**Background**

A builder of packaging machines wants to stop setting guides and stops by hand crank at every format change. It needs an integrated geared servo drive motor: one unit that mounts on the adjusting spindle, moves it, holds it and knows where it stands. It will buy 300 a year on a call-off contract.

**Goals**

- 14 N m continuous and 26 N m peak at the output, 174 rpm and 273 W of motor power on 48 V DC.
- Hold 30 N m with the power off.
- No more than 20 arcmin of play at the output.
- True position at switch-on over at least 2,000 output turns, even if the shaft was moved while dead.
- Ten years without lubrication or parts changed on a schedule.
- Works cost of at most €1,100.

**Constraints**

- At most 300 mm long, 75 mm wide and 155 mm high, with shaft and connectors but without mating plugs. Drives stand side by side; only the top is free for plugs.
- At most 4.5 kg, hung from its front face.
- Machine face: 40 mm bore for a 3 mm spigot, four M5 screws on a 52 mm circle, 8 mm of thread.
- Coupling: 14 mm keyed shaft, 30 mm long. It puts 240 N across the shaft, 20 mm ahead of the mounting face, and 70 N along it.
- IP54, 0 to 40 °C.
- The machine's cables: M23, eight poles, for supply and two safety lines that must remove torque; M12 for PROFIBUS in and out, machine signals and service. M12 plugs need 25 mm between centres.
- Braking energy may return to the machine's cabinet.
- The maker is a precision machine shop. Special tooling may cost €10,000 in all, and its largest assembly press gives 15 kN.

**Design reasoning**

## What a 75 mm slot leaves open

Running peak is 26 N m. Across the shaft come 240 N, and the unit hangs from its front face. Size and mass decide the layout.

| Choice | Option | Result at the brief's limits |
|---|---|---|
| Gearing | None | A 56 x 50 mm stator gives 0.6 N m. With torque rising as d²L, 14 N m from a 65 mm stator takes about 870 mm of stack. Too long |
| | One stage, 10:1 | Needs 1.44 N m, so 2.4 times the 0.79 kg stator and rotor. About 4.8 kg in all. Too heavy |
| | Self-locking worm | The motor stands across the spindle: even without a brake, 119 mm of motor and encoder on a 60 mm gear case exceed 155 mm |
| | **Two planetary stages, 25:1** | In line and light. Needs a brake |
| Electronics | Beside the motor | 66 mm of motor and over 40 mm of box. Too wide |
| | Across the tail | Three upright boards at 13.6 mm pitch bring the length to about 311 mm |
| | **Over the motor** | Uses free height; plugs leave upward |
| Turn count | Battery | Must be changed within ten years |
| | **Geared wheels** | Count without power |

## Twenty-five to one in a 60 mm barrel

Each stage has a 24-tooth sun, three 36-tooth planets and a 96-tooth ring at module 0.5: 1 + 96/24 = 5. Both stages share one ring, so one broach cuts it. The barrel is bored to 54 mm at both ends, clear of the 49.25 mm tooth roots, so the broach runs free.

The motor gives 0.6 x 25 x 0.95 = 14.25 N m, and 1.1 x 25 x 0.95 = 26.1 N m at peak. That is hardly any margin if efficiency falls below 95%.

At peak each output planet meets 5.3/(3 x 0.006) = 294 N at a tooth. On a 13 mm face that bends the sun's teeth at 294/(13 x 0.5 x 0.34) = 133 MPa. Against the ring, contact is 190 x 2.49 x √(294/(13 x 18) x 0.625) = 420 MPa. Steel at 30 HRC bears some 700 MPa, so the cost aim settles it: the ring is cut in pre-hardened bar and not hardened again. The planets are case-hardened because their bores are also needle races. So are the suns, where contact is twice as high: 190 x 2.49 x √(294/(13 x 12) x 1.67) = 840 MPa.

Each wheel's teeth are 0.02 mm thin and the needle races 0.01 mm large. Play is (0.04 + 0.01)/15 x 1.2 = 0.004 rad, or 14 arcmin.

The output carrier and both suns are pressed in, because a flat alone would hammer under reversing torque. The carrier's fit has 0.041 to 0.07 mm of interference. Its grip is estimated at 43 N m or more and its pressing force at 11 kN, both still to be tested.

## The output shaft on two close bearings

Two 6003 bearings sit in one straight bore with a circlip between their outer rings and an equal 1.5 mm spacer between the inner ones. That clip takes thrust both ways. Centres are 11.5 mm apart, and the side load acts 22.5 mm ahead of the front one. The rear bearing takes 240 x 22.5/11.5 = 470 N and the front one 710 N, against a static rating near 3.2 kN. A short gearhead is bought with these higher loads.

The keyway leaves an 11 mm circle of sound shaft. At 26 N m that sees about 100 MPa; the keyway's notch and the side load's bending must be added.

## Joining the motor without a coupling

A slit hub clamps the 9 mm motor shaft with one M4 screw, reached through an 8 mm hole in the adapter. The hub has its own 6003 bearing. With the motor's two bearings that makes three on one rigid line. The motor's spigot has 0.07 mm of play, so the hub centres its shaft; the bearing load from what error is left must be worked out.

The motor is bought as stator and rotor. A flute along each corner of shields and extruded body makes room for the four M4 flange screws and their key.

## Holding and counting with the power off

A bought spring-applied brake gives 1.5 N m on the rotor, so 1.5 x 25 = 37.5 N m at the output. Behind it a 20-tooth pinion drives wheels of 39, 41 and 43 teeth. Their angles repeat only after 39 x 41 x 43 = 68,757 rotor turns, or 2,750 output turns. Each wheel and the pinion carry a magnet that faces a sensor. A 2 mm soft steel plate round the magnets screens the sensors from their neighbours.

## A box that hangs from the tail

The housing is one piece: a leg round brake and encoder, and a bay over the motor. It is fixed only at the motor's rear and clears the motor's top flat by 1 mm, so only one joint has to fit. Three boards are stacked in the bay. The power board lies on a thermal pad on the floor.

A die-cast housing and lid would need dies well beyond the tooling budget. Both are milled, with corner radii of 10 and 14 mm in the bay. The unlike corners also let the lid enter one way only.

## Materials and processes at 300 a year

| Pieces | Material | Process and what it asks |
|---|---|---|
| Output flange, adapter, shields, encoder frame | 6061-T6 | Turned, then milled; seats on one axis |
| Motor plate, housing, lid | 6061-T6 | Milled; rounded pockets |
| Motor body | 6063-T6 | Extruded, bored; constant section |
| Shafts, carriers, hub | 42CrMo4 | Turned; torque-carrying shaft seats ground |
| Ring barrel | 42CrMo4 | Turned, broached; open ends |
| Suns, planets | 16MnCr5 | Turned, hobbed, hardened, ground |
| Bearing spacer | 11SMnPb30 | Turned |
| Thrust and stage discs | Spring steel | Laser-cut flat |
| Encoder retainer; rear cover | DC01; 5052-H32 | Laser-cut flat |
| Pinion; counting wheels | Brass C360; acetal | Turned, hobbed |
| Boards | FR4 | Etched, populated |
| Gasket; thermal pad | Foam; silicone | Cut from sheet |

Bearings, needle cages, pins, brake, motor set, connectors, seals and screws are bought.

## Leads, building and service

No cable runs outside and none flexes. Phase and thermistor leads pass the brake, climb the leg together with the brake's own leads and plug into the power board; the encoder's eight leads go to the control board. The lid has no loose leads: its board plugs into the two below.

1. Build the output shaft into the flange, bond and dowel the barrel on, and load both stages with 9 g of grease.
2. Fit the hub and its bearing in the adapter; screw this to the barrel.
3. Close the motor with its tie screws, seat it, and tighten the clamp.
4. Add the housing, then brake and encoder through its open rear.
5. Stack the boards, plug in the leads, close the rear cover and plug the lid on.

The rear cover gives access to the encoder. To take the housing off the motor together with its plate, the encoder must come out first, because its 57 mm frame cannot pass the plate's 53 mm bore. The connectors are soldered to the lid's board, so a broken one costs a board repair.

## Against the brief

| Target | Verdict |
|---|---|
| 14 and 26 N m | To be tested: 14.25 and 26.1 N m at 95% efficiency, almost no margin; under 94.5% the motor must give more |
| 174 rpm, 273 W | To be confirmed by the motor's maker on 48 V, with no margin: 4,350/25 = 174 rpm; 0.6 N m at 4,350 rpm is 273 W |
| Hold 30 N m | To be tested: brake gives 37.5 N m; the press fits' grip is estimated |
| Play 20 arcmin | To be tested: 14 by calculation at nominal sizes; tooth tolerances add to it and must fit in the 6 left |
| 2,000 turns | Met: 2,750 |
| Ten years without upkeep | To be tested: grease and acetal wheels; the buyer must name the running hours |
| 300 x 75 x 155 mm | Met: 271 x 67.5 x 138 over screw heads, side cap and connectors |
| 4.5 kg | Met by estimate: 3.5 to 3.9 kg. Hanging puts at most 4.5 x 9.81 x 0.234 = 10 N m on the face, some 140 N a screw |
| Machine face, coupling | Met at nominal size: spigot 40 x 3 mm, four M5 x 8 mm on 52 mm, keyed shaft 14 x 30 mm; their fits must still be set |
| 240 N and 70 N | To be tested: the bearings bear 710 N and the circlip takes the thrust, but with centres 11.5 mm apart the bearings' play lets the side load tilt the planets; their edge load must be calculated before release |
| IP54 | To be tested: the shaft has only its bearings' seals; if these leak, a lip seal must be added |
| 0 to 40 °C | To be worked out, then tested at full torque: of 48 x 8 + 24 x 0.3 = 391 W drawn, 273 x 0.95 = 259 W leaves by the shaft and up to 132 W stays as heat, and the case may need more cooling |
| Cables, 25 mm spacing | Met: M23 with eight pins, four M12 for PROFIBUS in and out, signals and service; closest M12 centres are 25 mm apart |
| Safety lines remove torque | To be tested: two switches in series cut the gate supply; single faults must be analysed |
| Braking energy | Met: returned to the cabinet; the drive has no braking resistor |
| €1,100 | Not costed; the parts list must be priced. Served by the shared ring in pre-hardened steel and the bought motor set |
| €10,000 tooling | Not costed; broach, hobs and extrusion die need quotes. Served by milling the housing and lid |
| 15 kN press | To be tested: 11 kN estimated |

design.py (build123d, millimetres) builds the pieces and their assembly, and ends with product, the parts list, where each made piece names the folder of its shop programs. Its other words: bodies: what moves as one, the first standing still; joins: how the copies of a body hold; joints: a tree, each at 0 in the pose drawn; couples: gears, screws, belts and cables; cables: drawn only; order: each copy with the way it comes from, and how far; show: about six seconds of the product at work; stands: false if it is held, hung or bolted down; mounted: what a wall, door or bench holds; set: formed after fitting; planet: wheels on a carrier; yearly: how many are made in a year; spec: the ratings, loads, sizes and flows of such a product; drives: what moves each axis; tools: tool points with their payload; tolerances: datums, sizes and fits that matter, by piece. Part 1 of 3:

FILE: design.py
"""Integrated positioning drive, 273 W: two-stage planetary gearhead, brushless motor, holding brake, geared absolute encoder and electronics."""
import math

from build123d import *

# The axis runs along y. A station (_Y) counts from the mounting face toward the rear, a level (_Z) from the axis upward.
# Round pieces are built along their own z, which points to the rear, with y up.

AXIS_Z = 34  # axis above the underside of the housing's leg
EDGE = 0.3  # lead-in and edge break
SLIP, BOND, PRESS, K5 = 0.03, 0.05, 0.04, 0.01  # on the diameter, taken off or added to the shaft
SPIGOT_PLAY, CLAMP_PLAY, SUN_PRESS, PLASTIC_PRESS = 0.07, 0.02, 0.03, 0.08  # likewise
P9, UNDERSIZE = 0.02, 0.03  # off a keyway's width, and off the reamer for a pressed pin
M7, G6 = 0.01, 0.01  # off a ball bearing's seat, and added to the needles' race
PITCH = {2.5: 0.45, 3: 0.5, 4: 0.7, 5: 0.8, 14: 1, 16: 1.5}
CLEARANCE = {3: 3.4, 4: 4.5}
DRILL_POINT, JIG_DRILL_POINT = 140, 118
QUARTERS, THIRDS = (0, 90, 180, 270), (0, 120, 240)

# Standard parts
CAP_HEAD = {3: (5.5, 2.5), 4: (7, 3)}  # ISO 4762: head diameter, key
BUTTON_HEAD = {2.5: (4.7, 1.5, 1.5), 3: (5.7, 1.65, 2)}  # ISO 7380: head diameter, height, key
SUNK_HEAD_D, SUNK_KEY = 6.72, 2  # ISO 10642 M3
B6003, B6001, B6000 = (17, 35, 10, 21.6), (12, 28, 8, 17.1), (10, 26, 8, 15.1)  # bore, outside, width, inner ring's shoulder
SEAL_T, SEAL_SUNK, OUTER_RING_WALL = 0.7, 0.6, 1.6
CLIP_17, CLIP_12 = (16.2, 1, 2.3, 3.8, 1.7), (11.5, 1, 1.8, 3.3, 1.7)  # DIN 471: groove, thickness, width, lug, plier hole
CLIP_35, CLIP_28 = (37, 1.5, 3.4, 5.4, 2.5), (29.4, 1.2, 2.9, 4.8, 2)  # DIN 472, likewise
CLIP_PLAY = 0.1
E_CLIP_D, E_CLIP_OD, E_CLIP_T, E_CLIP_MOUTH, E_CLIP_PLAY = 5, 11, 0.7, 4.1, 0.05  # DIN 6799, named by its groove
WAVE_OD, WAVE_ID, WAVE_T, WAVE_H, WAVE_PRESS = 25.6, 21.4, 0.3, 1.4, 0.3  # fitted height; free it is 2.2 high, and drawn part of the way there

# Gear train: 5:1 in each of two stages
MODULE, SUN_TEETH, PLANET_TEETH, RING_TEETH = 0.5, 24, 36, 96
BACKLASH = 0.02  # off each wheel's teeth: with the needles' play, 14 arcmin at the output
STAGE_RATIO = 1 + RING_TEETH / SUN_TEETH
ORBIT = MODULE * (SUN_TEETH + PLANET_TEETH) / 2
GEAR_TURN = -45  # where key, flats and the first planets stand
PIN_D, PIN_SUNK, WASHER_D, WASHER_T, END_FLOAT = 6, 0.2, 12, 0.5, 0.1  # the pins end inside their planets
OUT_FACE, OUT_PLANET_BORE, OUT_CARRIER_T, OUT_PIN_L = 13, 10, 6, 19
IN_FACE, IN_PLANET_BORE, IN_CARRIER_T, IN_PIN_L = 8, 9, 3.5, 11.5
CARRIER_D, CARRIER_BOSS_D, CARRIER_BOSS_H = 42, 22, 0.5
OUT_CARRIER_PRESS, IN_CARRIER_PRESS = 0.07, 0.05  # about H7/z6: the grip carries the reversing torque, so the flats don't hammer
CARRIER_SWELL = 0.01  # the shaft swells the output carrier, so its pin holes are reamed this much nearer the axis
SHANK_D, SHANK_FLAT, IN_SHANK_L, SUN_FLOAT = 9, 3.5, 12, 0.6  # the suns' shanks; a flat counts from the axis
THRUST_DISC_D, THRUST_DISC_T, THRUST_DISC_BORE = 51, 0.5, 19  # an O-ring round it seals the barrel ahead of its screws
STAGE_DISC_BORE = SHANK_D + 0.2  # a second hard disc, on the input carrier's front, takes the thrust of the output planets
GREASE = "synthetic EP gear grease, NLGI 2"  # a fill for life: 9 g, a third of the gear room

# Output shaft and flange: the common face of 60 mm gearheads
SHAFT_D, SHAFT_TIP, SHAFT_L, SHAFT_CHAMFER, SHOULDER_R = 14, 35, 30, 1, 0.6
END_THREAD, END_THREAD_L, END_SINK_D = 5, 12, 8  # DIN 332 centre hole, form D
KEY_B, KEY_L, KEY_DEPTH = 5, 25, 3
STUB_D, STUB_FLAT = 15, 6.5  # seat of the output carrier
BARREL_D, FLANGE_T, SPIGOT_D, SPIGOT_H = 60, 10.5, 40, 3
MOUNT_PCD, MOUNT_THREAD, MOUNT_THREAD_L, MOUNT_SINK_D = 52, 5, 8, 5.8
BEARING_SUNK, SPACER_D = 0.5, 22
REGISTER_D = 54  # flange and adapter slide into the barrel, so nothing squeezes the bearings under it
DOWEL_D, DOWEL_L, DOWEL_Y, DOWEL_TURNS = 3, 8, 15, (-90, 30)  # from below and from the left
BARREL_END_Y, BARREL_SCREW_Y, BARREL_SCREW_L, BARREL_SCREW_SUNK = 60, 55, 8, 0.25

FRONT_BEARING_Y = BEARING_SUNK - SPIGOT_H
SPACER_Y = FRONT_BEARING_Y + B6003[2]
REAR_BEARING_Y = SPACER_Y + CLIP_35[1]
OUT_BOSS_Y = REAR_BEARING_Y + B6003[2]
OUT_CARRIER_Y = OUT_BOSS_Y + CARRIER_BOSS_H
SHAFT_END_Y = OUT_CARRIER_Y + OUT_CARRIER_T
OUT_PLANET_Y = SHAFT_END_Y + WASHER_T
STAGE_DISC_Y = OUT_PLANET_Y + OUT_FACE + END_FLOAT
IN_CARRIER_Y = STAGE_DISC_Y + THRUST_DISC_T
IN_PLANET_Y = IN_CARRIER_Y + IN_CARRIER_T + WASHER_T
RING_Y, RING_END_Y = SHAFT_END_Y - 0.5, IN_PLANET_Y + IN_FACE + END_FLOAT  # the two stages float by 0.4 in all
ADAPTER_Y = RING_END_Y + THRUST_DISC_T
OUT_SUN_Y, IN_SUN_Y = SHAFT_END_Y + SUN_FLOAT, IN_CARRIER_Y + IN_CARRIER_T + SUN_FLOAT
OUT_SUN_FACE, IN_SUN_FACE = STAGE_DISC_Y - OUT_SUN_Y, ADAPTER_Y - IN_SUN_Y

# Adapter and input clamp
SQUARE, SQUARE_R, CONE_D, MOTOR_Y = 66, 5.5, 59, 87
HUB_Y, HUB_BEARING_Y, HUB_END_Y, ADAPTER_LIP_D = ADAPTER_Y, 54.5, 82, 30
CREEP_RING_Y, CREEP_SEAT_W = HUB_BEARING_Y + B6003[2] / 2, 2  # an O-ring round the hub's bearing seals it and holds it still when warm
HUB_COLLAR_D, COLLET_Y, SLIT, SLIT_SAW_D, CROSS_SLIT_END = 21, 66, 1, 50, 6  # both slits run past the bore
CLAMP_Y, CLAMP_D, CLAMP_ARM, CLAMP_SEAT, CLAMP_SCREW_L = 72, 32, 9, 4.5, 12
CLAMP_SCREW_Y = (CLAMP_Y + HUB_END_Y) / 2
ACCESS_D, CAP_D, CAP_T, CAP_L, M4_COUNTERBORE = 8, 11, 1, 6, 7.5  # on the left side
ADAPTER_ROOM_Y = 69

# Motor
FLAT_END, FLAT_R, FLUTE_AT, FLUTE_R = 19, 3, 23, 8  # a flute runs along each corner
MOTOR_FLANGE_T, BODY_Y, BODY_END_Y, MOTOR_END_Y = 6, 105, 160, 187
MOTOR_SPIGOT_D, MOTOR_SPIGOT_H, MOTOR_SCREW_AT, MOTOR_SCREW_L = 40, 2.5, 26.5, 14
MOTOR_SHAFT_D, MOTOR_SHAFT_L, ROTOR_COLLAR_D, ROTOR_SEAT_D, BRAKE_SEAT_D, PINION_SEAT_D = 9, 20, 16, 13, 8, 3.5
STATOR_D, STATOR_BORE, STACK_L, END_WINDING, SLOTS, POLES, AIR_GAP = 56, 29, 50, 7, 12, 8, 0.5
YOKE_D, SHOE_D, TOOTH_W, SLOT_MOUTH, COIL_INNER_R, COIL_OUTER_R, INSULATOR_T = 48, 32, 4, 2, 17, 22.5, 2
ROTOR_CORE_D, BANDAGE_T, POLE_GAP = 22, 0.3, 1
WINDING_ROOM_D, FRONT_LIP_D, REAR_LIP_D, FRONT_LIP_T = 52, 24, 20, 1
TIE_AT, TIE_L, TIE_SUNK = (28, 17), 80, 4.5
SPIGOT_CORD, SPIGOT_SEAT_W, SPIGOT_SEAT_H = 1, 1.4, 0.75  # O-rings round the shields' spigots
LEAD_R, LEAD_HOLE_D, LEAD_TURNS = 24.4, 3, (78, 90, 102, 114)  # three phases and the thermistor
LEAD_SLEEVE_BORE, LEAD_SLEEVE_L, STACK_PLAY = 2, 15, 0.3  # the shields seat on the body, clear of the stack
STACK_Y = (BODY_Y + BODY_END_Y - STACK_L) / 2
SHIELD_SPIGOT_H = STACK_Y - BODY_Y - STACK_PLAY
MOTOR_BEARING_Y, TAIL_BEARING_Y = MOTOR_Y + FRONT_LIP_T, STACK_Y + STACK_L + END_WINDING + 1

# Holding brake, in a pocket of the rear shield
BRAKE_Y, BRAKE_D, BRAKE_L, BRAKE_PCD, BRAKE_ROOM_D, BRAKE_PILOT_H = 177, 46, 28, 38, 56, 1.5  # the pilot centres brake and encoder
BRAKE_FLANGE_T, BRAKE_DISC_T, BRAKE_PLATE_T, BRAKE_GAP, BRAKE_SLEEVE_D = 2.5, 3.5, 3, 0.15, 5.5
BRAKE_DISC_D, BRAKE_BORE, BRAKE_HUB_AF, BRAKE_HUB_PLAY, BRAKE_HUB_L, BRAKE_SCREW_L, BRAKE_SCREW_SUNK = 30, 15, 12, 0.06, 10, 30, 3.5
BRAKE_KEY_B, BRAKE_KEY_L, BRAKE_KEY_DEPTH, BRAKE_LEAD_Y, BRAKE_LEAD_TURNS = 2, 8, 1.2, 198, (128, 134)
BRAKE_KEY_Y = BRAKE_Y + BRAKE_FLANGE_T + BRAKE_HUB_L / 2
BRAKE_HUB_FLOAT = 0.2
BRAKE_CLIP_Y = BRAKE_Y + BRAKE_FLANGE_T + BRAKE_HUB_L + BRAKE_HUB_FLOAT  # an E-clip keeps the hub in the disc, which passes over it
BRAKE_TURN, POST_TURN = 90, 30  # first of the brake's three screws, and of the encoder's

# Absolute encoder: the wheels' angles repeat only after 39 x 41 x 43 = 68,757 turns
COUNT_MODULE, PINION_TEETH, WHEEL_TEETH, COUNT_BACKLASH = 0.5, 20, (39, 41, 43), 0.06
FRAME_Y, FRAME_D, FRAME_SKIRT, FRAME_FLOOR, FRAME_POCKET, FRAME_BORE, WHEEL_ROOM_D = BRAKE_Y + BRAKE_L, 57, 2, 3, 3.5, 12, 23.5
WHEEL_Y, WHEEL_BOSS, WHEEL_FACE, WHEEL_L, WHEEL_HUB_D, WHEEL_BORE = FRAME_Y + FRAME_FLOOR, 0.3, 3, 7, 7, 2.55
AXLE_D, AXLE_SEAT_D, AXLE_L, AXLE_OUT, MAGNET_D, MAGNET_T, PINION_SEAT_L = 2.5, 2.48, 6, 3.5, 4, 2.5, 4
STAKE_D, STAKE_T, STAKE_COLLAR_D, STAKE_COLLAR_H = 3.2, 0.4, 4.7, 0.3  # a lip over each wheel's magnet, and the collar that it is staked from
RETAINER_Y, RETAINER_T, RETAINER_HOLE_D = WHEEL_Y + FRAME_POCKET, 2, 8  # soft steel round each magnet: it screens the sensors from their neighbours
ENCODER_SPACER_D, ENCODER_SPACER_L, ENCODER_SCREW_L, ENCODER_BOARD_D = 6, 4, 20, 49
ENCODER_BOARD_Y = RETAINER_Y + RETAINER_T + ENCODER_SPACER_L
WHEEL_PLACES = [(COUNT_MODULE * (PINION_TEETH + teeth) / 2, BRAKE_TURN + turn) for teeth, turn in zip(WHEEL_TEETH, THIRDS)]  # radius, angle

# Motor plate, housing, lid and rear cover
WIDTH, CORNER_R, PLATE_T, PLATE_SCREW_AT, PLATE_SCREW_L = 67, 2, 3, 29, 12
PLATE_SPIGOT_H, PLATE_BORE, SHIELD_SCREW_AT, SHIELD_SCREW_L = 3, 53, (18.5, 26.5), 10
RING_CORD, RING_SEAT_D, RING_SEAT_H = 1.5, 60.2, 1.15  # O-ring at the motor's rear face
SCREW_SEAL_D, SCREW_SEAL_BORE, SCREW_SEAL_T = 6, 3.5, 1
BOX_Y, REAR_Y, BOX_Z, SEAM_Z, TOP_Z = 91, 234, 34, 69, 81.5
LEG_Y = MOTOR_END_Y + PLATE_T
WALL, BOSS_Z, BOSS_H, BOSS_W, BOSS_R = 4, 41.5, 0.8, 8, 3.5
BAY_R, BAY_REAR_R = 10, 14  # unlike corners, so that the lid enters one way only
FLOOR_END_Y, SHAFTWAY_W, SHAFTWAY_Y, SHAFTWAY_R, SHAFTWAY_Z = 212, 44, (194, 228), 7, 28  # the way from the leg into the bay
PIN_ROOM_W, PIN_ROOM_Y, PIN_ROOM_Z = 55, 191, 37.5  # the floor is sunk under the power board's soldered pins
LEG_ROOM_H, LEG_ROOM_R = 61, 15
GASKET_W, GASKET_R, GASKET_T, GASKET_FITTED = 2, 18, 1.5, 1  # foam, in a step under the cover
COVER_SEAT, COVER_R, COVER_T, COVER_PLAY, COVER_SCREW_L = (65, 66), 3.5, 2, 0.2, 8
TAP_WAY_D, PLATE_THREAD_L, BUSH_D, BUSH_L = 4.7, 11, 5, 6  # the plate's threads are cut from the rear; bushes in the same holes take the cover's screws
COVER_Y = REAR_Y - COVER_T
GROOVE_CORD, GROOVE_W, GROOVE_H, PLATE_GROOVE_OUT = 1.2, 1.5, 0.9, 1.25  # O-rings of lid and plate
LID_T, LIP_H, LIP_W, LIP_PLAY = 6, 6.5, 1.5, 0.1  # the lip guides the lid before its plugs meet
LID_CHAMFER, LID_SCREW_IN, LID_SCREW_L, LID_NOTCH_D, LID_NOTCH_H = 0.5, 3, 16, 8, 3
BOX_L, BOX_MIDDLE_Y = REAR_Y - BOX_Y, (BOX_Y + REAR_Y) / 2
BAY_W, BAY_L = WIDTH - 2 * WALL, BOX_L - 2 * WALL

# Fittings of the lid: x, station
PLUG_AT, PLUG_THREAD, PLUG_D, PLUG_L, PLUG_SHOULDER_D, PLUG_RIM, PLUG_H, PLUG_SLOT = (0, 107.5), 16, 22, 5, 18, 0.7, 4.2, 1.4
LAMPS_AT, LAMP_D, LAMP_HEAD_D, LAMP_L = [(x, 122.5) for x in (-6, 0, 6)], 3, 3.4, 9.5
M23_AT, M23_D, M23_H, M23_FLANGE, M23_FLANGE_T, M23_HOLES, M23_NECK_D, M23_RING_Z = (-15.5, 162), 23, 22.5, 25, 2.5, 19.8, 20, 8
M23_PANEL_D, M23_TAIL, M23_BORE, M23_SEAL_T, M23_SCREW_L, M23_THREAD_L = 20, 7, 20, 0.4, 6, 4.2  # the screws' holes are blind
IO_AT, SERVICE_AT, BUS_OUT_AT, BUS_IN_AT = (18, 148), (18, 177), (12.5, 215.5), (-12.5, 215.5)
M12_THREAD, M12_TAIL, M12_AF, M12_CORNER_D, M12_BASE_H, M12_SEAL_T, M12_FLANGE_T, M12_FLANGE_AF = 14, 5, 17, 18.5, 6.2, 0.8, 2, 17.5
M12_D, M12_PLUG_H, M12_SOCKET_D, M12_SOCKET_H = 12, 20, 13.8, 18
M12_PIN_R, M12_CORE_D, M12_KEY_W, M12_KEY_R, M12_FLAT, M12_PLAY = 2.5, 8.2, 1.6, 3.2, 3.3, 0.2  # faces to IEC 61076-2-101

# Boards and their connectors
BOARD_T, BOARD_W, BOARD_R, BOARD_Y, BOARD_HOLE_D = 1.6, 54, 5, 99, 3.2
POWER_L, CONTROL_L, BUS_L, BUS_REAR_R = 110, 99, 125, 10
STANDOFF_L, STANDOFF_STUD, STANDOFF_AF, STANDOFF_X, BOARD_SCREW_L = 12, 6, 5.5, 22.5, 6
STANDOFF_ROWS, LUG_ROWS = (4.5, 34, 87), (4.5, 34, 93)  # from the boards' front edge; the bus board hangs on lugs in the lid
POWER_Z, CONTROL_Z, BUS_Z = (BOSS_Z + k * (BOARD_T + STANDOFF_L) for k in range(3))
PAD_W, PAD_L, PAD_T, PAD_Y = 36, 78, 1, 112
MR30, GH4, GH8 = (15.4, 9, 5.2, 6.5), (8.25, 4, 4.25, 2), (13.25, 4, 4.25, 2)  # width, depth, height, plug's overhang
PHASES_X, BRAKE_X, ENCODER_X = 2, 16.5, 6  # sockets at the rear edge of the power board, and of the control board
MR30_PITCH, GH_PITCH, PIN_HOLE_D, PINS_Y = 3.5, 1.25, 1.9, POWER_L - 13.2
PHASE_PINS = [PHASES_X + k * MR30_PITCH for k in (-1, 0, 1)]
ENCODER_SOCKET_R, SOCKET_SETBACK = 22.5, 0.8
SOLDER_PLAY, SOLDER_TAIL = 0.3, 1.2  # a hole over its pin, and the pin beyond the board
# Two-row connectors between the boards: columns, pitch, pin, width, socket's height, header's height, and the reach of its pins
STACK, LID_STACK, SUPPLY_STACK = (12, 1.27, 0.4, 3.2, 4.4, 7.4, 10.5), (10, 2.54, 0.64, 5, 7.5, 2.5, 9.5), (7, 2.54, 0.64, 5, 18.7, 2.5, 11.9)
STACK_AT, LID_STACK_AT, SUPPLY_AT, STACK_HOLE_D = (0, 8), (0, 30), (-16, 104), 1

UP, DOWN = (Align.CENTER, Align.CENTER, Align.MIN), (Align.CENTER, Align.CENTER, Align.MAX)


def polar(r, angle):
    return r * math.cos(math.radians(angle)), r * math.sin(math.radians(angle))


def four(x, y):
    return [(x, y), (-x, y), (-x, -y), (x, -y)]


def rounded_rectangle(w, h, r, y=0):
    """Corners (x, y, radius), counter-clockwise."""
    return [(a, y + b, r) for a, b in four(w / 2, h / 2)]


def grown(corners, by):
    return [(x + by * math.copysign(1, x), y + by * math.copysign(1, y), r + by) for x, y, r in corners]


def outline(corners, plane=Plane.XY):
    with BuildSketch(plane) as sketch:
        Polygon(*[c[:2] for c in corners], align=None)
        for r in {c[2] for c in corners} - {0}:
            fillet([v for v in sketch.vertices() if any(c[2] == r and math.dist(c[:2], (v.X, v.Y)) < 1e-6 for c in corners)], r)
    return sketch.sketch


def turned(start, outside, inside=(), edge=EDGE):
    """Outer and inner line (d, z) of a turned piece, from its steps (d, z where it ends[, edge break]); d may be the two ends of a cone."""
    lines = []
    for steps, way in ((outside, 1), (inside, -1)):
        line, z = [], start
        for k, (d, end, *own) in enumerate(steps):
            c = own[0] if own else edge
            if isinstance(d, tuple):
                line += [(d[0], z), (d[1], end)]
            else:
                ends = []
                for other, at, inward in ((k - 1, z, 1), (k + 1, end, -1)):
                    beside = steps[other][0] if 0 <= other < len(steps) else d - way * 100
                    drop = way * (d - (beside[inward > 0] if isinstance(beside, tuple) else beside)) / 2
                    size = min(c, drop / 2)
                    ends.append([(d - way * 2 * size, at), (d, at + inward * size)][::inward] if size > 0 else [(d, at)])
                line += ends[0] + ends[1]
            z = end
        lines.append([p for k, p in enumerate(line) if not k or p != line[k - 1]])
    return lines


def half_section(profile):
    outer, inner = profile
    with BuildSketch(Plane.XZ) as sketch:
        Polygon(*[(d / 2, z) for d, z in outer + (inner or [(0, outer[0][1]), (0, outer[-1][1])])[::-1]], align=None)
    return sketch.sketch


def ring_section(d, bore, z0, z1):
    return half_section(([(d, z0), (d, z1)], [(bore, z0), (bore, z1)]))


def point_length(d, angle=DRILL_POINT):
    return d / 2 / math.tan(math.radians(angle / 2))


def drilled_depth(thread, depth):
    return depth + 1.5 * PITCH[thread] + 0.1


def blind_hole(d, depth, drill, drilled, angle=DRILL_POINT):
    """A hole from z = 0 down, tapped or reamed to d, with the drill's run-on and point under it."""
    steps = [(d, 0), (d, -depth)] + [(drill, -depth)] * (drill < d) + [(drill, -drilled)] * (drilled > depth)
    with BuildPart() as hole:
        revolve(half_section((steps + [(0, -drilled - point_length(drill, angle))], [(0, 0)])), Axis.Z)
    return hole.part


def tapped_hole(thread, depth):
    return blind_hole(thread, depth, round(thread - PITCH[thread], 2), drilled_depth(thread, depth))


def reamed_hole(d, depth):
    return blind_hole(d - UNDERSIZE, depth, d - 0.2, depth, JIG_DRILL_POINT)


def centre_hole(d):
    with BuildPart() as hole:
        Cone(0, d / 2, d / 2 / math.tan(math.radians(30)), align=DOWN)
    return hole.part


def flank(module, teeth, thinner, r0, r1, count=5):
    """(radius, half the tooth's angle) up a 20 degree involute."""
    base = module * teeth / 2 * math.cos(math.radians(20))
    involute = lambda r: math.sqrt((r / base) ** 2 - 1) - math.acos(base / r)
    half = (math.pi * module / 2 - thinner) / (module * teeth) + involute(module * teeth / 2)
    low = max(r0, base)
    return [(r, math.degrees(half - involute(r))) for r in (low + (r1 - low) * k / (count - 1) for k in range(count))]


def tooth_spaces(module, teeth, backlash, z, internal=False):
    """The gaps of a spur gear at height z; a tooth stands on +x."""
    pitch_r = module * teeth / 2
    if internal:
        side = flank(module, teeth, -backlash, pitch_r - 1.2 * module, pitch_r + 1.25 * module)[::-1]
    else:
        side = [(r, 180 / teeth - half) for r, half in flank(module, teeth, backlash, pitch_r - 1.25 * module, pitch_r + 1.2 * module)]
    root = (pitch_r + (1.25 if internal else -1.25) * module, side[0][1])
    with BuildSketch() as gap:
        with BuildLine():
            for way in (1, -1):
                ThreePointArc(*[polar(r, way * angle) for r, angle in side[::2]])
                if abs(root[0] - side[0][0]) > 1e-6:
                    Line(polar(root[0], way * root[1]), polar(side[0][0], way * root[1]))
            for r, angle in (root, side[-1]):
                Line(polar(r, angle), polar(r, -angle))
        make_face()
    with BuildSketch(Plane.XY.offset(z)) as gaps:
        with PolarLocations(0, teeth, 180 / teeth):
            add(gap.sketch)
    return gaps.sketch


def flatted_hole(d, flat):
    with BuildSketch() as sketch:
        Circle(d / 2)
        with Locations((flat + d / 2, 0)):
            Rectangle(d, d, mode=Mode.SUBTRACT)
    return sketch.sketch


def lead_in(d, z):
    """Line of the chamfered mouth of a flatted hole."""
    return [(d + 2 * EDGE, z), (d, z + EDGE)]


def tip_d(module, teeth):
    return module * (teeth + 2)


def groove(clip, face, way):
    """Diameter, start and end of a circlip's groove, on the given side of the face that the clip bears on."""
    return (clip[0], *sorted((face, face + way * (clip[1] + CLIP_PLAY))))


FLIP = Rot(180, 0, 0)
RADIAL = Rot(0, 90, 0)  # z turned to +x

# ---------------------------------------------------------------- gearhead
SHOULDER_Y = SHAFT_L - SHAFT_TIP
OUTPUT_SHAFT = turned(-SHAFT_TIP, [(SHAFT_D, SHOULDER_Y, SHAFT_CHAMFER), (B6003[0] + K5, OUT_BOSS_Y), (STUB_D + OUT_CARRIER_PRESS, SHAFT_END_Y)])
OUTPUT_GROOVE, KEY_Y = groove(CLIP_17, FRONT_BEARING_Y, -1), SHAFT_L / 2 - SHAFT_TIP


def make_output_shaft():
    with BuildPart() as shaft:
        revolve(half_section(OUTPUT_SHAFT), Axis.Z)
        fillet(shaft.edges().filter_by(GeomType.CIRCLE).filter_by_position(Axis.Z, SHOULDER_Y, SHOULDER_Y).sort_by(SortBy.RADIUS)[0], SHOULDER_R)
        revolve(ring_section(B6003[1], *OUTPUT_GROOVE), Axis.Z, mode=Mode.SUBTRACT)
        with Locations(Pos(0, 0, -SHAFT_TIP) * FLIP):
            add(tapped_hole(END_THREAD, END_THREAD_L), mode=Mode.SUBTRACT)
            add(centre_hole(END_SINK_D), mode=Mode.SUBTRACT)
        with BuildSketch(Plane.YZ.offset(SHAFT_D / 2 - KEY_DEPTH)):
            with Locations((0, KEY_Y)):
                SlotOverall(KEY_L, KEY_B - P9, rotation=90)
        extrude(amount=KEY_DEPTH, mode=Mode.SUBTRACT)
        with Locations((STUB_FLAT + STUB_D / 2, 0, OUT_BOSS_Y)):
            Box(STUB_D, STUB_D, STUB_D, align=UP, mode=Mode.SUBTRACT)  # drives the carrier
    return shaft.part


OUTPUT_FLANGE = turned(-SPIGOT_H, [(SPIGOT_D, 0), (BARREL_D, FLANGE_T), (REGISTER_D - SLIP, OUT_BOSS_Y)], [(B6003[1] - M7, OUT_BOSS_Y)], 0.4)
FLANGE_GROOVE = (CLIP_35[0], SPACER_Y - CLIP_PLAY / 2, REAR_BEARING_Y + CLIP_PLAY / 2)
MOUNT_HOLES, DOWEL_DEPTH = [polar(MOUNT_PCD / 2, 45 + turn) for turn in QUARTERS], DOWEL_L - (BARREL_D - REGISTER_D) / 2 + 1


def make_output_flange():
    with BuildPart() as flange:
        revolve(half_section(OUTPUT_FLANGE), Axis.Z)
        revolve(ring_section(FLANGE_GROOVE[0], B6003[0], *FLANGE_GROOVE[1:]), Axis.Z, mode=Mode.SUBTRACT)
        with Locations(*[Pos(x, y) * FLIP for x, y in MOUNT_HOLES]):
            add(tapped_hole(MOUNT_THREAD, MOUNT_THREAD_L), mode=Mode.SUBTRACT)
            Cone(0, MOUNT_SINK_D / 2, MOUNT_SINK_D / 2, align=DOWN, mode=Mode.SUBTRACT)
        with Locations(*[Rot(0, 0, turn) * Pos(REGISTER_D / 2, 0, DOWEL_Y) * RADIAL for turn in DOWEL_TURNS]):
            add(reamed_hole(DOWEL_D, DOWEL_DEPTH), mode=Mode.SUBTRACT)  # reamed through the bonded barrel; each piece has its own hole
    return flange.part


BARREL_L, RING_TIP_D = BARREL_END_Y - FLANGE_T, MODULE * (RING_TEETH - 2)
RING_BARREL = turned(0, [(BARREL_D, BARREL_L)], [(REGISTER_D, RING_Y - FLANGE_T, 0.4), (RING_TIP_D, RING_END_Y - FLANGE_T), (REGISTER_D, BARREL_L, 0.4)])


def make_ring_barrel():
    with BuildPart() as barrel:
        revolve(half_section(RING_BARREL), Axis.Z)
        extrude(tooth_spaces(MODULE, RING_TEETH, BACKLASH, 0, internal=True), BARREL_L, mode=Mode.SUBTRACT)  # 30 HRC as sold, not nitrided
        with Locations(*[Rot(0, 0, turn) * Pos(BARREL_D / 2, 0, BARREL_SCREW_Y - FLANGE_T) * RADIAL for turn in QUARTERS]):
            CounterSinkHole(CLEARANCE[3] / 2, SUNK_HEAD_D / 2 + BARREL_SCREW_SUNK, BARREL_D - REGISTER_D, 90)
        with Locations(*[Rot(0, 0, turn) * Pos(BARREL_D / 2, 0, DOWEL_Y - FLANGE_T) * RADIAL for turn in DOWEL_TURNS]):
            Hole((DOWEL_D - UNDERSIZE) / 2, BARREL_D - REGISTER_D)
    return barrel.part


BEARING_SPACER = turned(0, [(SPACER_D, CLIP_35[1])], [(B6003[0] + 0.1, CLIP_35[1])], 0.2)


def make_bearing_spacer():
    with BuildPart() as spacer:
        revolve(half_section(BEARING_SPACER), Axis.Z)
    return spacer.part


OUTPUT_CARRIER = turned(-CARRIER_BOSS_H, [(CARRIER_BOSS_D, 0, 0), (CARRIER_D, OUT_CARRIER_T)], [(STUB_D, OUT_CARRIER_T)])
INPUT_CARRIER = turned(0, [(CARRIER_D, IN_CARRIER_T)], [(SHANK_D, IN_CARRIER_T)])
OUT_PIN_HOLES, IN_PIN_HOLES = ([polar(r, turn) for turn in THIRDS] for r in (ORBIT - CARRIER_SWELL, ORBIT))


def carrier(profile, d, flat, pin_holes):
    with BuildPart() as disc:
        revolve(half_section((profile[0], ())), Axis.Z)
        extrude(flatted_hole(d, flat), CARRIER_D, both=True, mode=Mode.SUBTRACT)
        revolve(half_section((lead_in(d, profile[0][0][1]), ())), Axis.Z, mode=Mode.SUBTRACT)
        with Locations(*pin_holes):
            Hole((PIN_D - UNDERSIZE) / 2)
    return disc.part


# The pins are pressed in against a stop, which sets how far they stand out.
def make_output_carrier():
    return carrier(OUTPUT_CARRIER, STUB_D, STUB_FLAT, OUT_PIN_HOLES)


def make_input_carrier():
    return carrier(INPUT_CARRIER, SHANK_D, SHANK_FLAT, IN_PIN_HOLES)


def planet_profile(bore, face):
    end = face - END_FLOAT / 2
    return turned(END_FLOAT / 2, [(tip_d(MODULE, PLANET_TEETH), end)], [(bore + G6, end)])


OUTPUT_PLANET, INPUT_PLANET = planet_profile(OUT_PLANET_BORE, OUT_FACE), planet_profile(IN_PLANET_BORE, IN_FACE)
OUTPUT_SUN = turned(0, [(tip_d(MODULE, SUN_TEETH), OUT_SUN_FACE), (SHANK_D + IN_CARRIER_PRESS, OUT_SUN_FACE + THRUST_DISC_T + IN_CARRIER_T)])
INPUT_SUN = turned(0, [(tip_d(MODULE, SUN_TEETH), IN_SUN_FACE), (SHANK_D + SUN_PRESS, IN_SUN_FACE + IN_SHANK_L)])


def spur_gear(profile, module, teeth, backlash, start, face, flat=None):
    with BuildPart() as gear:
        revolve(half_section(profile), Axis.Z)
        extrude(tooth_spaces(module, teeth, backlash, start), face, mode=Mode.SUBTRACT)
        if flat:
            with Locations((flat + SHANK_D / 2, 0, face)):
                Box(SHANK_D, SHANK_D, IN_SHANK_L, align=UP, mode=Mode.SUBTRACT)
    return gear.part


def make_output_planet():
    return spur_gear(OUTPUT_PLANET, MODULE, PLANET_TEETH, BACKLASH, 0, OUT_FACE)


def make_input_planet():
    return spur_gear(INPUT_PLANET, MODULE, PLANET_TEETH, BACKLASH, 0, IN_FACE)


def make_output_sun():
    return spur_gear(OUTPUT_SUN, MODULE, SUN_TEETH, BACKLASH, 0, OUT_SUN_FACE, SHANK_FLAT)


def make_input_sun():
    return spur_gear(INPUT_SUN, MODULE, SUN_TEETH, BACKLASH, 0, IN_SUN_FACE, SHANK_FLAT)


def make_thrust_disc():
    with BuildPart() as disc:
        Cylinder(THRUST_DISC_D / 2, THRUST_DISC_T, align=UP)
        Hole(THRUST_DISC_BORE / 2)
    return disc.part


def make_stage_disc():
    with BuildPart() as disc:
        Cylinder(CARRIER_D / 2, THRUST_DISC_T, align=UP)
        Hole(STAGE_DISC_BORE / 2)
    return disc.part


HUB_L, HUB_SEAT_END = HUB_END_Y - HUB_Y, HUB_BEARING_Y + B6003[2] - HUB_Y
CLAMP_Z, CLAMP_SCREW_Z, COLLET_BORE = CLAMP_Y - HUB_Y, CLAMP_SCREW_Y - HUB_Y, MOTOR_SHAFT_D + CLAMP_PLAY
# The sun swells the bearing's seat, so this is ground after the sun is pressed in; the hub's own plan lists the grinding
INPUT_HUB = turned(0, [(B6003[0] + K5, HUB_SEAT_END), (HUB_COLLAR_D, CLAMP_Z), (CLAMP_D, HUB_L)], [(SHANK_D, COLLET_Y - HUB_Y), (COLLET_BORE, HUB_L)])
HUB_GROOVE = groove(CLIP_17, HUB_BEARING_Y - HUB_Y, -1)


def make_input_hub():
    with BuildPart() as hub:
        revolve(half_section((INPUT_HUB[0], ())), Axis.Z)
        revolve(ring_section(B6003[1], *HUB_GROOVE), Axis.Z, mode=Mode.SUBTRACT)
        extrude(flatted_hole(SHANK_D, SHANK_FLAT), HUB_L, mode=Mode.SUBTRACT)
        for mouth in (lead_in(SHANK_D, 0), INPUT_HUB[1][-3:]):
            revolve(half_section((mouth, ())), Axis.Z, mode=Mode.SUBTRACT)
        with Locations((0, CLAMP_D / 2 - CROSS_SLIT_END, CLAMP_Z)):
            Box(CLAMP_D, CLAMP_D, SLIT, align=DOWN, mode=Mode.SUBTRACT)  # frees the jaws
        with BuildSketch(Plane.YZ):
            with Locations((CLAMP_D / 2, CLAMP_Z - SLIT + SLIT_SAW_D / 2)):
                SlotCenterToCenter(CLAMP_D, SLIT_SAW_D)
        extrude(amount=SLIT / 2, both=True, mode=Mode.SUBTRACT)
        for d, x in ((4, -CLAMP_D / 2), (CLEARANCE[4], 0), (M4_COUNTERBORE, CLAMP_SEAT)):
            with Locations(Pos(x, CLAMP_ARM, CLAMP_SCREW_Z) * RADIAL):
                Cylinder(d / 2, CLAMP_D, align=UP, mode=Mode.SUBTRACT)
    return hub.part


FLANGE_OUTLINE = rounded_rectangle(SQUARE, SQUARE, SQUARE_R)
BLANK_D = 89  # turned over the square's corners
ADAPTER_L, CONE_Z, ACCESS_Z = MOTOR_Y - ADAPTER_Y, BARREL_END_Y - ADAPTER_Y, CLAMP_SCREW_Y - ADAPTER_Y
ADAPTER = turned(0, [(THRUST_DISC_D, SPIGOT_SEAT_H - THRUST_DISC_T, 0), (REGISTER_D - SPIGOT_PLAY, CONE_Z),
                     ((CONE_D, BLANK_D), CONE_Z + (BLANK_D - CONE_D) / 2), (BLANK_D, ADAPTER_L, 0)],
                 [(ADAPTER_LIP_D, HUB_BEARING_Y - ADAPTER_Y), (B6003[1] - M7, ADAPTER_ROOM_Y - ADAPTER_Y, 0.5), (MOTOR_SPIGOT_D, ADAPTER_L - SPIGOT_SEAT_H),
                  (MOTOR_SPIGOT_D + 2 * SPIGOT_SEAT_W, ADAPTER_L, 0.1)])
ADAPTER_GROOVE = groove(CLIP_35, HUB_BEARING_Y + B6003[2] - ADAPTER_Y, 1)
CREEP_GROOVE = (B6003[1] + 2 * RING_SEAT_H, *[CREEP_RING_Y - ADAPTER_Y + side * CREEP_SEAT_W / 2 for side in (-1, 1)])
BARREL_THREAD_L, MOTOR_THREAD_L = 6, 9.5


def make_adapter():
    with BuildPart() as adapter:
        revolve(half_section(ADAPTER), Axis.Z)
        extrude(outline(FLANGE_OUTLINE), ADAPTER_L, mode=Mode.INTERSECT)  # the cone runs out in scallops on the flats
        chamfer(adapter.faces().sort_by(Axis.Z)[-1].outer_wire().edges(), EDGE)
        for d, *ends in (ADAPTER_GROOVE, CREEP_GROOVE):
            revolve(ring_section(d, B6003[0], *ends), Axis.Z, mode=Mode.SUBTRACT)
        with Locations(*[Rot(0, 0, turn) * Pos(REGISTER_D / 2, 0, BARREL_SCREW_Y - ADAPTER_Y) * RADIAL for turn in QUARTERS]):
            add(tapped_hole(3, BARREL_THREAD_L), mode=Mode.SUBTRACT)
        with Locations(*[(x, y, ADAPTER_L) for x, y in four(MOTOR_SCREW_AT, MOTOR_SCREW_AT)]):
            add(tapped_hole(4, MOTOR_THREAD_L), mode=Mode.SUBTRACT)
        with Locations(Pos(0, CLAMP_ARM, ACCESS_Z) * RADIAL):
            Cylinder(ACCESS_D / 2, SQUARE, align=UP, mode=Mode.SUBTRACT)  # for the clamp screw's key
    return adapter.part


# ---------------------------------------------------------------- motor
MOTOR_OUTLINE = sorted([(*p, r) for x, y, r in ((SQUARE / 2, FLAT_END, FLAT_R), (FLUTE_AT, FLUTE_AT, FLUTE_R), (FLAT_END, SQUARE / 2, FLAT_R)) for p in four(x, y)],
                       key=lambda p: math.atan2(p[1], p[0]))
FRONT_SHIELD_L, BODY_L, REAR_SHIELD_L = BODY_Y - MOTOR_Y, BODY_END_Y - BODY_Y, MOTOR_END_Y - BODY_END_Y
FRONT_SHIELD = turned(-MOTOR_SPIGOT_H, [(MOTOR_SPIGOT_D - SPIGOT_PLAY, 0), (BLANK_D, FRONT_SHIELD_L, 0), (STATOR_D - SLIP, FRONT_SHIELD_L + SHIELD_SPIGOT_H)],
                      [(FRONT_LIP_D, FRONT_LIP_T), (B6001[1] - M7, STACK_Y - END_WINDING - 1 - MOTOR_Y), (WINDING_ROOM_D, FRONT_SHIELD_L + SHIELD_SPIGOT_H)])
SHIELD_GROOVE = groove(CLIP_28, FRONT_LIP_T + B6001[2], 1)


def make_front_shield():
    with BuildPart() as shield:
        extrude(outline(FLANGE_OUTLINE, Plane.XY.offset(-MOTOR_SPIGOT_H)), MOTOR_SPIGOT_H + MOTOR_FLANGE_T)
        extrude(outline(MOTOR_OUTLINE), FRONT_SHIELD_L + SHIELD_SPIGOT_H)
        revolve(half_section(FRONT_SHIELD), Axis.Z, mode=Mode.INTERSECT)
        revolve(ring_section(SHIELD_GROOVE[0], B6001[0], *SHIELD_GROOVE[1:]), Axis.Z, mode=Mode.SUBTRACT)
        with Locations(*four(MOTOR_SCREW_AT, MOTOR_SCREW_AT)):
            Hole(CLEARANCE[4] / 2)
        with Locations(*[Pos(x, y) * FLIP for x, y in four(*TIE_AT)]):
            CounterBoreHole(CLEARANCE[4] / 2, M4_COUNTERBORE / 2, TIE_SUNK)
    return shield.part


BODY_SEAT_D = STATOR_D + 2 * SPIGOT_SEAT_W
MOTOR_BODY = turned(0, [(BLANK_D, BODY_L, 0)], [(BODY_SEAT_D, SPIGOT_SEAT_H, 0.1), (STATOR_D, BODY_L - SPIGOT_SEAT_H), (BODY_SEAT_D, BODY_L, 0.1)])


def make_motor_body():
    with BuildPart() as body:
        extrude(outline(MOTOR_OUTLINE), BODY_L)
        revolve(half_section(MOTOR_BODY), Axis.Z, mode=Mode.INTERSECT)
        with Locations(*four(*TIE_AT)):
            Hole(CLEARANCE[4] / 2)
    return body.part


REAR_BLANK_D, BRAKE_FLOOR, TAIL_SEAT = 77, BRAKE_Y - BODY_END_Y, TAIL_BEARING_Y - BODY_END_Y
REAR_SHIELD = turned(-SHIELD_SPIGOT_H, [(STATOR_D - SLIP, 0), (REAR_BLANK_D, REAR_SHIELD_L, 0)],
                     [(WINDING_ROOM_D, TAIL_SEAT), (B6000[1], TAIL_SEAT + B6000[2] + WAVE_H), (REAR_LIP_D, BRAKE_FLOOR),
                      (BRAKE_D, BRAKE_FLOOR + BRAKE_PILOT_H), (BRAKE_ROOM_D, REAR_SHIELD_L - RING_SEAT_H), (RING_SEAT_D, REAR_SHIELD_L, 0.1)])
BRAKE_HOLES, POST_HOLES = ([polar(BRAKE_PCD / 2, first + turn) for turn in THIRDS] for first in (BRAKE_TURN, POST_TURN))
LEAD_HOLES = [polar(LEAD_R, turn) for turn in LEAD_TURNS]
TIE_THREAD_L, M3_THREAD_L = 13, 8


def make_rear_shield():
    with BuildPart() as shield:
        revolve(half_section(REAR_SHIELD), Axis.Z)
        extrude(outline(MOTOR_OUTLINE), REAR_SHIELD_L, both=True, mode=Mode.INTERSECT)
        with Locations(*[Pos(x, y) * FLIP for x, y in four(*TIE_AT)]):
            add(tapped_hole(4, TIE_THREAD_L), mode=Mode.SUBTRACT)
        with Locations(*[(x, y, REAR_SHIELD_L) for x, y in four(*SHIELD_SCREW_AT)], *[(x, y, BRAKE_FLOOR) for x, y in BRAKE_HOLES]):
            add(tapped_hole(3, M3_THREAD_L), mode=Mode.SUBTRACT)
        with Locations(*LEAD_HOLES):
            Hole(LEAD_HOLE_D / 2)
    return shield.part


ROTOR_SHAFT = turned(-MOTOR_SHAFT_L, [(MOTOR_SHAFT_D + K5, -1.5), (B6001[0] + K5, FRONT_LIP_T + B6001[2]), (ROTOR_COLLAR_D, STACK_Y - MOTOR_Y),
                                      (ROTOR_SEAT_D - BOND, TAIL_BEARING_Y - MOTOR_Y), (B6000[0] + K5, BRAKE_Y + BRAKE_FLANGE_T - MOTOR_Y),
                                      (BRAKE_SEAT_D + K5, WHEEL_Y - MOTOR_Y), (PINION_SEAT_D - SLIP, WHEEL_Y + PINION_SEAT_L - MOTOR_Y)])
ROTOR_GROOVE, ROTOR_CENTRE_D = groove(CLIP_12, FRONT_LIP_T, -1), 2
BRAKE_GROOVE = (E_CLIP_D, BRAKE_CLIP_Y - MOTOR_Y, BRAKE_CLIP_Y - MOTOR_Y + E_CLIP_T + E_CLIP_PLAY)


def make_rotor_shaft():
    with BuildPart() as shaft:
        revolve(half_section(ROTOR_SHAFT), Axis.Z)
        for recess in (ROTOR_GROOVE, BRAKE_GROOVE):
            revolve(ring_section(B6001[1], *recess), Axis.Z, mode=Mode.SUBTRACT)
        with Locations((0, 0, ROTOR_SHAFT[0][-1][1])):
            add(centre_hole(ROTOR_CENTRE_D), mode=Mode.SUBTRACT)
        with BuildSketch(Plane.YZ.offset(BRAKE_SEAT_D / 2 - BRAKE_KEY_DEPTH)):
            with Locations((0, BRAKE_KEY_Y - MOTOR_Y)):
                SlotOverall(BRAKE_KEY_L, BRAKE_KEY_B - P9, rotation=90)
        extrude(amount=BRAKE_KEY_DEPTH, mode=Mode.SUBTRACT)
    return shaft.part


def make_stator_stack():
    with BuildPart() as stack:
        with BuildSketch():
            Circle((STATOR_D - BOND) / 2)
            Circle(YOKE_D / 2, mode=Mode.SUBTRACT)
            Circle(SHOE_D / 2)
            with PolarLocations((YOKE_D + SHOE_D) / 4, SLOTS):
                Rectangle((YOKE_D - SHOE_D) / 2 + 1, TOOTH_W)
            with PolarLocations(SHOE_D / 2, SLOTS, 180 / SLOTS):
                Rectangle(SHOE_D - STATOR_BORE + 1, SLOT_MOUTH, mode=Mode.SUBTRACT)
            Circle(STATOR_BORE / 2, mode=Mode.SUBTRACT)
        extrude(amount=STACK_L)
    return stack.part


def make_stator_insulator():
    with BuildPart() as insulator:
        revolve(ring_section(WINDING_ROOM_D - 1, YOKE_D - 1, 0, END_WINDING), Axis.Z)
        with PolarLocations((YOKE_D + SHOE_D) / 4, SLOTS):
            Box((YOKE_D - SHOE_D) / 2, TOOTH_W, INSULATOR_T, align=UP)
    return insulator.part


def make_stator_winding():
    with BuildPart() as coil:
        for r in (COIL_INNER_R, COIL_OUTER_R):
            wide = 2 * r * math.tan(math.pi / SLOTS) - 0.4
            with BuildSketch(Plane.YZ.offset(r)):
                RectangleRounded(wide, STACK_L + 2 * (END_WINDING - 1), 0.45 * wide)
        loft()
        Box(STATOR_D, TOOTH_W, STACK_L + 2 * INSULATOR_T, mode=Mode.SUBTRACT)
    with BuildPart() as winding:
        with Locations((0, 0, STACK_L / 2)), PolarLocations(0, SLOTS):
            add(coil.part)
    return winding.part


def make_rotor_core():
    with BuildPart() as core:
        revolve(half_section(turned(0, [(ROTOR_CORE_D, STACK_L, 0)], [(ROTOR_SEAT_D, STACK_L)])), Axis.Z)
    return core.part


ROTOR_D = STATOR_BORE - 2 * AIR_GAP


def make_rotor_magnets():
    with BuildPart() as magnets:
        revolve(ring_section(ROTOR_D - 2 * BANDAGE_T, ROTOR_CORE_D, 0, STACK_L), Axis.Z)
        with PolarLocations(ROTOR_D / 2, POLES):
            Box(ROTOR_D / 2, POLE_GAP, STACK_L, align=UP, mode=Mode.SUBTRACT)
    return magnets.part


def make_rotor_bandage():
    with BuildPart() as bandage:
        revolve(ring_section(ROTOR_D, ROTOR_D - 2 * BANDAGE_T, 0, STACK_L), Axis.Z)
    return bandage.part


BRAKE_PLATE_Z = BRAKE_FLANGE_T + BRAKE_DISC_T


def make_brake_body():
    with BuildPart() as body:
        revolve(ring_section(BRAKE_D - BOND, BRAKE_BORE, 0, BRAKE_FLANGE_T), Axis.Z)
        revolve(half_section(turned(BRAKE_PLATE_Z + BRAKE_PLATE_T + BRAKE_GAP, [(BRAKE_D - BOND, BRAKE_L, 0.5)], [(BRAKE_BORE, BRAKE_L)])), Axis.Z)
        with Locations(*BRAKE_HOLES):
            Cylinder(BRAKE_SLEEVE_D / 2, BRAKE_L, align=UP)  # guides of the armature; the screws clamp through them
        with Locations(*[(x, y, BRAKE_L) for x, y in BRAKE_HOLES]):
            CounterBoreHole(1.6, 3, BRAKE_SCREW_SUNK)
        with Locations(*[(x, y, BRAKE_L) for x, y in POST_HOLES]):
            Hole(1.5, M3_THREAD_L)
    return body.part


def make_brake_armature():
    with BuildPart() as plate:
        revolve(ring_section(BRAKE_D - 1, BRAKE_BORE, BRAKE_PLATE_Z, BRAKE_PLATE_Z + BRAKE_PLATE_T), Axis.Z)
        with Locations(*BRAKE_HOLES):
            Cylinder(BRAKE_SLEEVE_D / 2 + 0.1, BRAKE_L, align=UP, mode=Mode.SUBTRACT)
    return plate.part


def make_brake_disc():
    with BuildPart() as disc:
        revolve(ring_section(BRAKE_DISC_D, 0, BRAKE_FLANGE_T, BRAKE_PLATE_Z), Axis.Z)
        extrude(hexagon(BRAKE_HUB_AF + BRAKE_HUB_PLAY, 0), BRAKE_L, mode=Mode.SUBTRACT)  # slides on the hub
    return disc.part


def make_brake_hub():
    with BuildPart() as hub:
        extrude(hexagon(BRAKE_HUB_AF, 0), BRAKE_HUB_L)
        revolve(half_section(turned(0, [(BRAKE_BORE - 1, BRAKE_HUB_L, 1)], [(BRAKE_SEAT_D, BRAKE_HUB_L)])), Axis.Z, mode=Mode.INTERSECT)
        Box(BRAKE_SEAT_D / 2 + 1, BRAKE_KEY_B, BRAKE_HUB_L, align=(Align.MIN, Align.CENTER, Align.MIN), mode=Mode.SUBTRACT)
    return hub.part


# ---------------------------------------------------------------- encoder
FRAME_L = FRAME_FLOOR + FRAME_POCKET
ENCODER_FRAME = turned(-FRAME_SKIRT, [(FRAME_D, FRAME_L)], [(BRAKE_D, 0), (FRAME_BORE, FRAME_L, 0)])
AXLE_HOLES = [polar(*place) for place in WHEEL_PLACES]


def make_encoder_frame():
    with BuildPart() as frame:
        revolve(half_section(ENCODER_FRAME), Axis.Z)
        with Locations(*[(x, y, FRAME_L) for x, y in AXLE_HOLES]):
            CounterBoreHole(AXLE_SEAT_D / 2, WHEEL_ROOM_D / 2, FRAME_POCKET)
        with Locations(*POST_HOLES):
            Hole(CLEARANCE[3] / 2)
    return frame.part

def make_encoder_retainer():
    with BuildPart() as retainer:
        with BuildSketch():
            Circle(FRAME_D / 2)
            with Locations((0, 0), *AXLE_HOLES):
                Circle(RETAINER_HOLE_D / 2, mode=Mode.SUBTRACT)
            with Locations(*POST_HOLES):
                Circle(CLEARANCE[3] / 2, mode=Mode.SUBTRACT)
        extrude(amount=RETAINER_T)
    return retainer.part


ENCODER_PINION = turned(0, [(tip_d(COUNT_MODULE, PINION_TEETH), WHEEL_FACE), (WHEEL_HUB_D, WHEEL_L)],
                        [(PINION_SEAT_D, PINION_SEAT_L), (PINION_SEAT_D, WHEEL_L - MAGNET_T, 0), (MAGNET_D + 2 * BOND, WHEEL_L)], 0.2)
MAGNET_Z = WHEEL_L - STAKE_T - MAGNET_T


def wheel_profile(teeth, staked):
    """As turned, a low collar stands round the magnet's seat; staking folds it inward."""
    outside = [(WHEEL_HUB_D, WHEEL_BOSS, 0), (tip_d(COUNT_MODULE, teeth), WHEEL_BOSS + WHEEL_FACE, 0), (WHEEL_HUB_D, WHEEL_L)]
    if staked:
        return turned(0, outside, [(WHEEL_BORE, MAGNET_Z, 0), (MAGNET_D - PLASTIC_PRESS, WHEEL_L - STAKE_T, 0), (STAKE_D, WHEEL_L, 0)], 0.2)
    return turned(0, [*outside, (STAKE_COLLAR_D, WHEEL_L + STAKE_COLLAR_H, 0)], [(WHEEL_BORE, MAGNET_Z, 0), (MAGNET_D - PLASTIC_PRESS, WHEEL_L + STAKE_COLLAR_H, 0)], 0.2)


def make_encoder_pinion():
    return spur_gear(ENCODER_PINION, COUNT_MODULE, PINION_TEETH, COUNT_BACKLASH, 0, WHEEL_FACE)


def make_counting_wheel(teeth, staked=True):
    return spur_gear(wheel_profile(teeth, staked), COUNT_MODULE, teeth, COUNT_BACKLASH, WHEEL_BOSS, WHEEL_FACE)


# ---------------------------------------------------------------- housing
PLATE_OUTLINE, PLATE_SPIGOT_D = rounded_rectangle(WIDTH, WIDTH, CORNER_R), BRAKE_ROOM_D - 0.1
LEG_ROOM = rounded_rectangle(BAY_W, LEG_ROOM_H, LEG_ROOM_R)
PLATE_GROOVE_LINE = grown(LEG_ROOM, PLATE_GROOVE_OUT)


def seal_groove(line, z):
    with BuildSketch(Plane.XY.offset(z)) as sketch:
        add(outline(grown(line, GROOVE_W / 2)))
        add(outline(grown(line, -GROOVE_W / 2)), mode=Mode.SUBTRACT)
    return sketch.sketch


def make_motor_plate():
    with BuildPart() as plate:
        extrude(outline(PLATE_OUTLINE), PLATE_T)
        Cylinder(PLATE_SPIGOT_D / 2, PLATE_SPIGOT_H, align=DOWN)
        Hole(PLATE_BORE / 2)
        rims = plate.edges().filter_by(GeomType.CIRCLE).group_by(Axis.Z)
        chamfer([*rims[0], rims[-1].sort_by(SortBy.RADIUS)[-1]], EDGE)  # both ends of the bore, which the leads pass
        extrude(seal_groove(PLATE_GROOVE_LINE, PLATE_T), -GROOVE_H, mode=Mode.SUBTRACT)
        for thread, places in ((4, four(PLATE_SCREW_AT, PLATE_SCREW_AT)), (3, four(*SHIELD_SCREW_AT))):
            with Locations(*places):
                Hole(CLEARANCE[thread] / 2)
    return plate.part


# Housing and lid have their origin on the axis, under the middle of the lid.
BOX_OUTLINE, BAY_OUTLINE = rounded_rectangle(WIDTH, BOX_L, CORNER_R), [(x, y, BAY_REAR_R if y > 0 else BAY_R) for x, y in four(BAY_W / 2, BAY_L / 2)]
LEG_OUTLINE = rounded_rectangle(WIDTH, REAR_Y - LEG_Y, CORNER_R, (REAR_Y + LEG_Y) / 2 - BOX_MIDDLE_Y)
SHAFTWAY = rounded_rectangle(SHAFTWAY_W, SHAFTWAY_Y[1] - SHAFTWAY_Y[0], SHAFTWAY_R, sum(SHAFTWAY_Y) / 2 - BOX_MIDDLE_Y)
PIN_ROOM = rounded_rectangle(PIN_ROOM_W, FLOOR_END_Y - PIN_ROOM_Y, SHAFTWAY_R, (FLOOR_END_Y + PIN_ROOM_Y) / 2 - BOX_MIDDLE_Y)
GROOVE_LINE = grown(BAY_OUTLINE, WALL / 2)
COVER_RECESS, GASKET_OUTLINE = rounded_rectangle(*COVER_SEAT, COVER_R), rounded_rectangle(BAY_W + 2 * GASKET_W, LEG_ROOM_H + 2 * GASKET_W, GASKET_R)
LID_SCREWS = four(WIDTH / 2 - LID_SCREW_IN, BOX_L / 2 - LID_SCREW_IN)
BOARD_HOLES, LUG_HOLES = ([(side * STANDOFF_X, row) for row in rows for side in (-1, 1)] for rows in (STANDOFF_ROWS, LUG_ROWS))
BOSSES, LUGS = ([(x, BOARD_Y + y - BOX_MIDDLE_Y) for x, y in holes] for holes in (BOARD_HOLES, LUG_HOLES))
BOSS_THREAD_L, TAP_WAY_L = 5.2, REAR_Y - LEG_Y - PLATE_THREAD_L


def round_bosses(bosses, outer, front, rear, rear_r):
    """A pocket that leaves a boss standing out from its side at each of a board's screws."""
    inner, rows = STANDOFF_X - BOSS_W / 2, [y for x, y in bosses if x > 0]
    right = [(inner, front), (inner, rows[0] + BOSS_W / 2), (outer, rows[0] + BOSS_W / 2)]
    for y in rows[1:]:
        right += [(outer, y - BOSS_W / 2), (inner, y - BOSS_W / 2), (inner, y + BOSS_W / 2), (outer, y + BOSS_W / 2)]
    right = [(x, y, BOSS_R) for x, y in right] + [(outer, rear, rear_r)]
    return right + [(-x, y, r) for x, y, r in right[::-1]]


FLOOR_OUTLINE = round_bosses(BOSSES, BAY_W / 2 - 1, 1 - BAY_L / 2, FLOOR_END_Y - BOX_MIDDLE_Y, BOSS_R)
LEG_HOLES = four(PLATE_SCREW_AT, PLATE_SCREW_AT)


def make_housing():
    rear = Plane((0, BOX_L / 2, 0), x_dir=(-1, 0, 0), z_dir=(0, 1, 0))
    with BuildPart() as housing:
        extrude(outline(BOX_OUTLINE, Plane.XY.offset(BOX_Z)), SEAM_Z - BOX_Z)
        extrude(outline(LEG_OUTLINE, Plane.XY.offset(-AXIS_Z)), AXIS_Z + BOX_Z)
        for corners, floor in ((BAY_OUTLINE, BOSS_Z), (FLOOR_OUTLINE, BOSS_Z - BOSS_H), (PIN_ROOM, PIN_ROOM_Z), (SHAFTWAY, SHAFTWAY_Z)):
            extrude(outline(corners, Plane.XY.offset(floor)), SEAM_Z - floor, mode=Mode.SUBTRACT)
        extrude(seal_groove(GROOVE_LINE, SEAM_Z), -GROOVE_H, mode=Mode.SUBTRACT)
        for corners, depth in ((LEG_ROOM, REAR_Y - LEG_Y), (GASKET_OUTLINE, COVER_T + GASKET_FITTED), (COVER_RECESS, COVER_T)):
            extrude(outline(corners, rear), -depth, mode=Mode.SUBTRACT)
        with Locations(*[(x, y, SEAM_Z) for x, y in LID_SCREWS]):
            add(tapped_hole(3, M3_THREAD_L), mode=Mode.SUBTRACT)
        with Locations(*[(x, y, BOSS_Z) for x, y in BOSSES]):
            add(tapped_hole(3, BOSS_THREAD_L), mode=Mode.SUBTRACT)
        with Locations(*[rear.location * Pos(x, y) for x, y in LEG_HOLES]):
            add(blind_hole(TAP_WAY_D, TAP_WAY_L, TAP_WAY_D, TAP_WAY_L), mode=Mode.SUBTRACT)
            Hole(4 / 2, REAR_Y - LEG_Y)  # M4
    return housing.part


def on_lid(place):
    return place[0], place[1] - BOX_MIDDLE_Y


LIP_OUTLINE, LID_ROOM, LUG_Z = grown(BAY_OUTLINE, -LIP_PLAY), grown(BAY_OUTLINE, -LIP_W), BUS_Z + BOARD_T
CEILING_OUTLINE = round_bosses(LUGS, BAY_W / 2 - LIP_W, LIP_W - BAY_L / 2, BAY_L / 2 - LIP_W, BAY_REAR_R - LIP_W)
M12_PLACES, M23_SCREWS = (IO_AT, SERVICE_AT, BUS_OUT_AT, BUS_IN_AT), [(M23_AT[0] + x, M23_AT[1] + y) for x, y in four(M23_HOLES / 2, M23_HOLES / 2)]
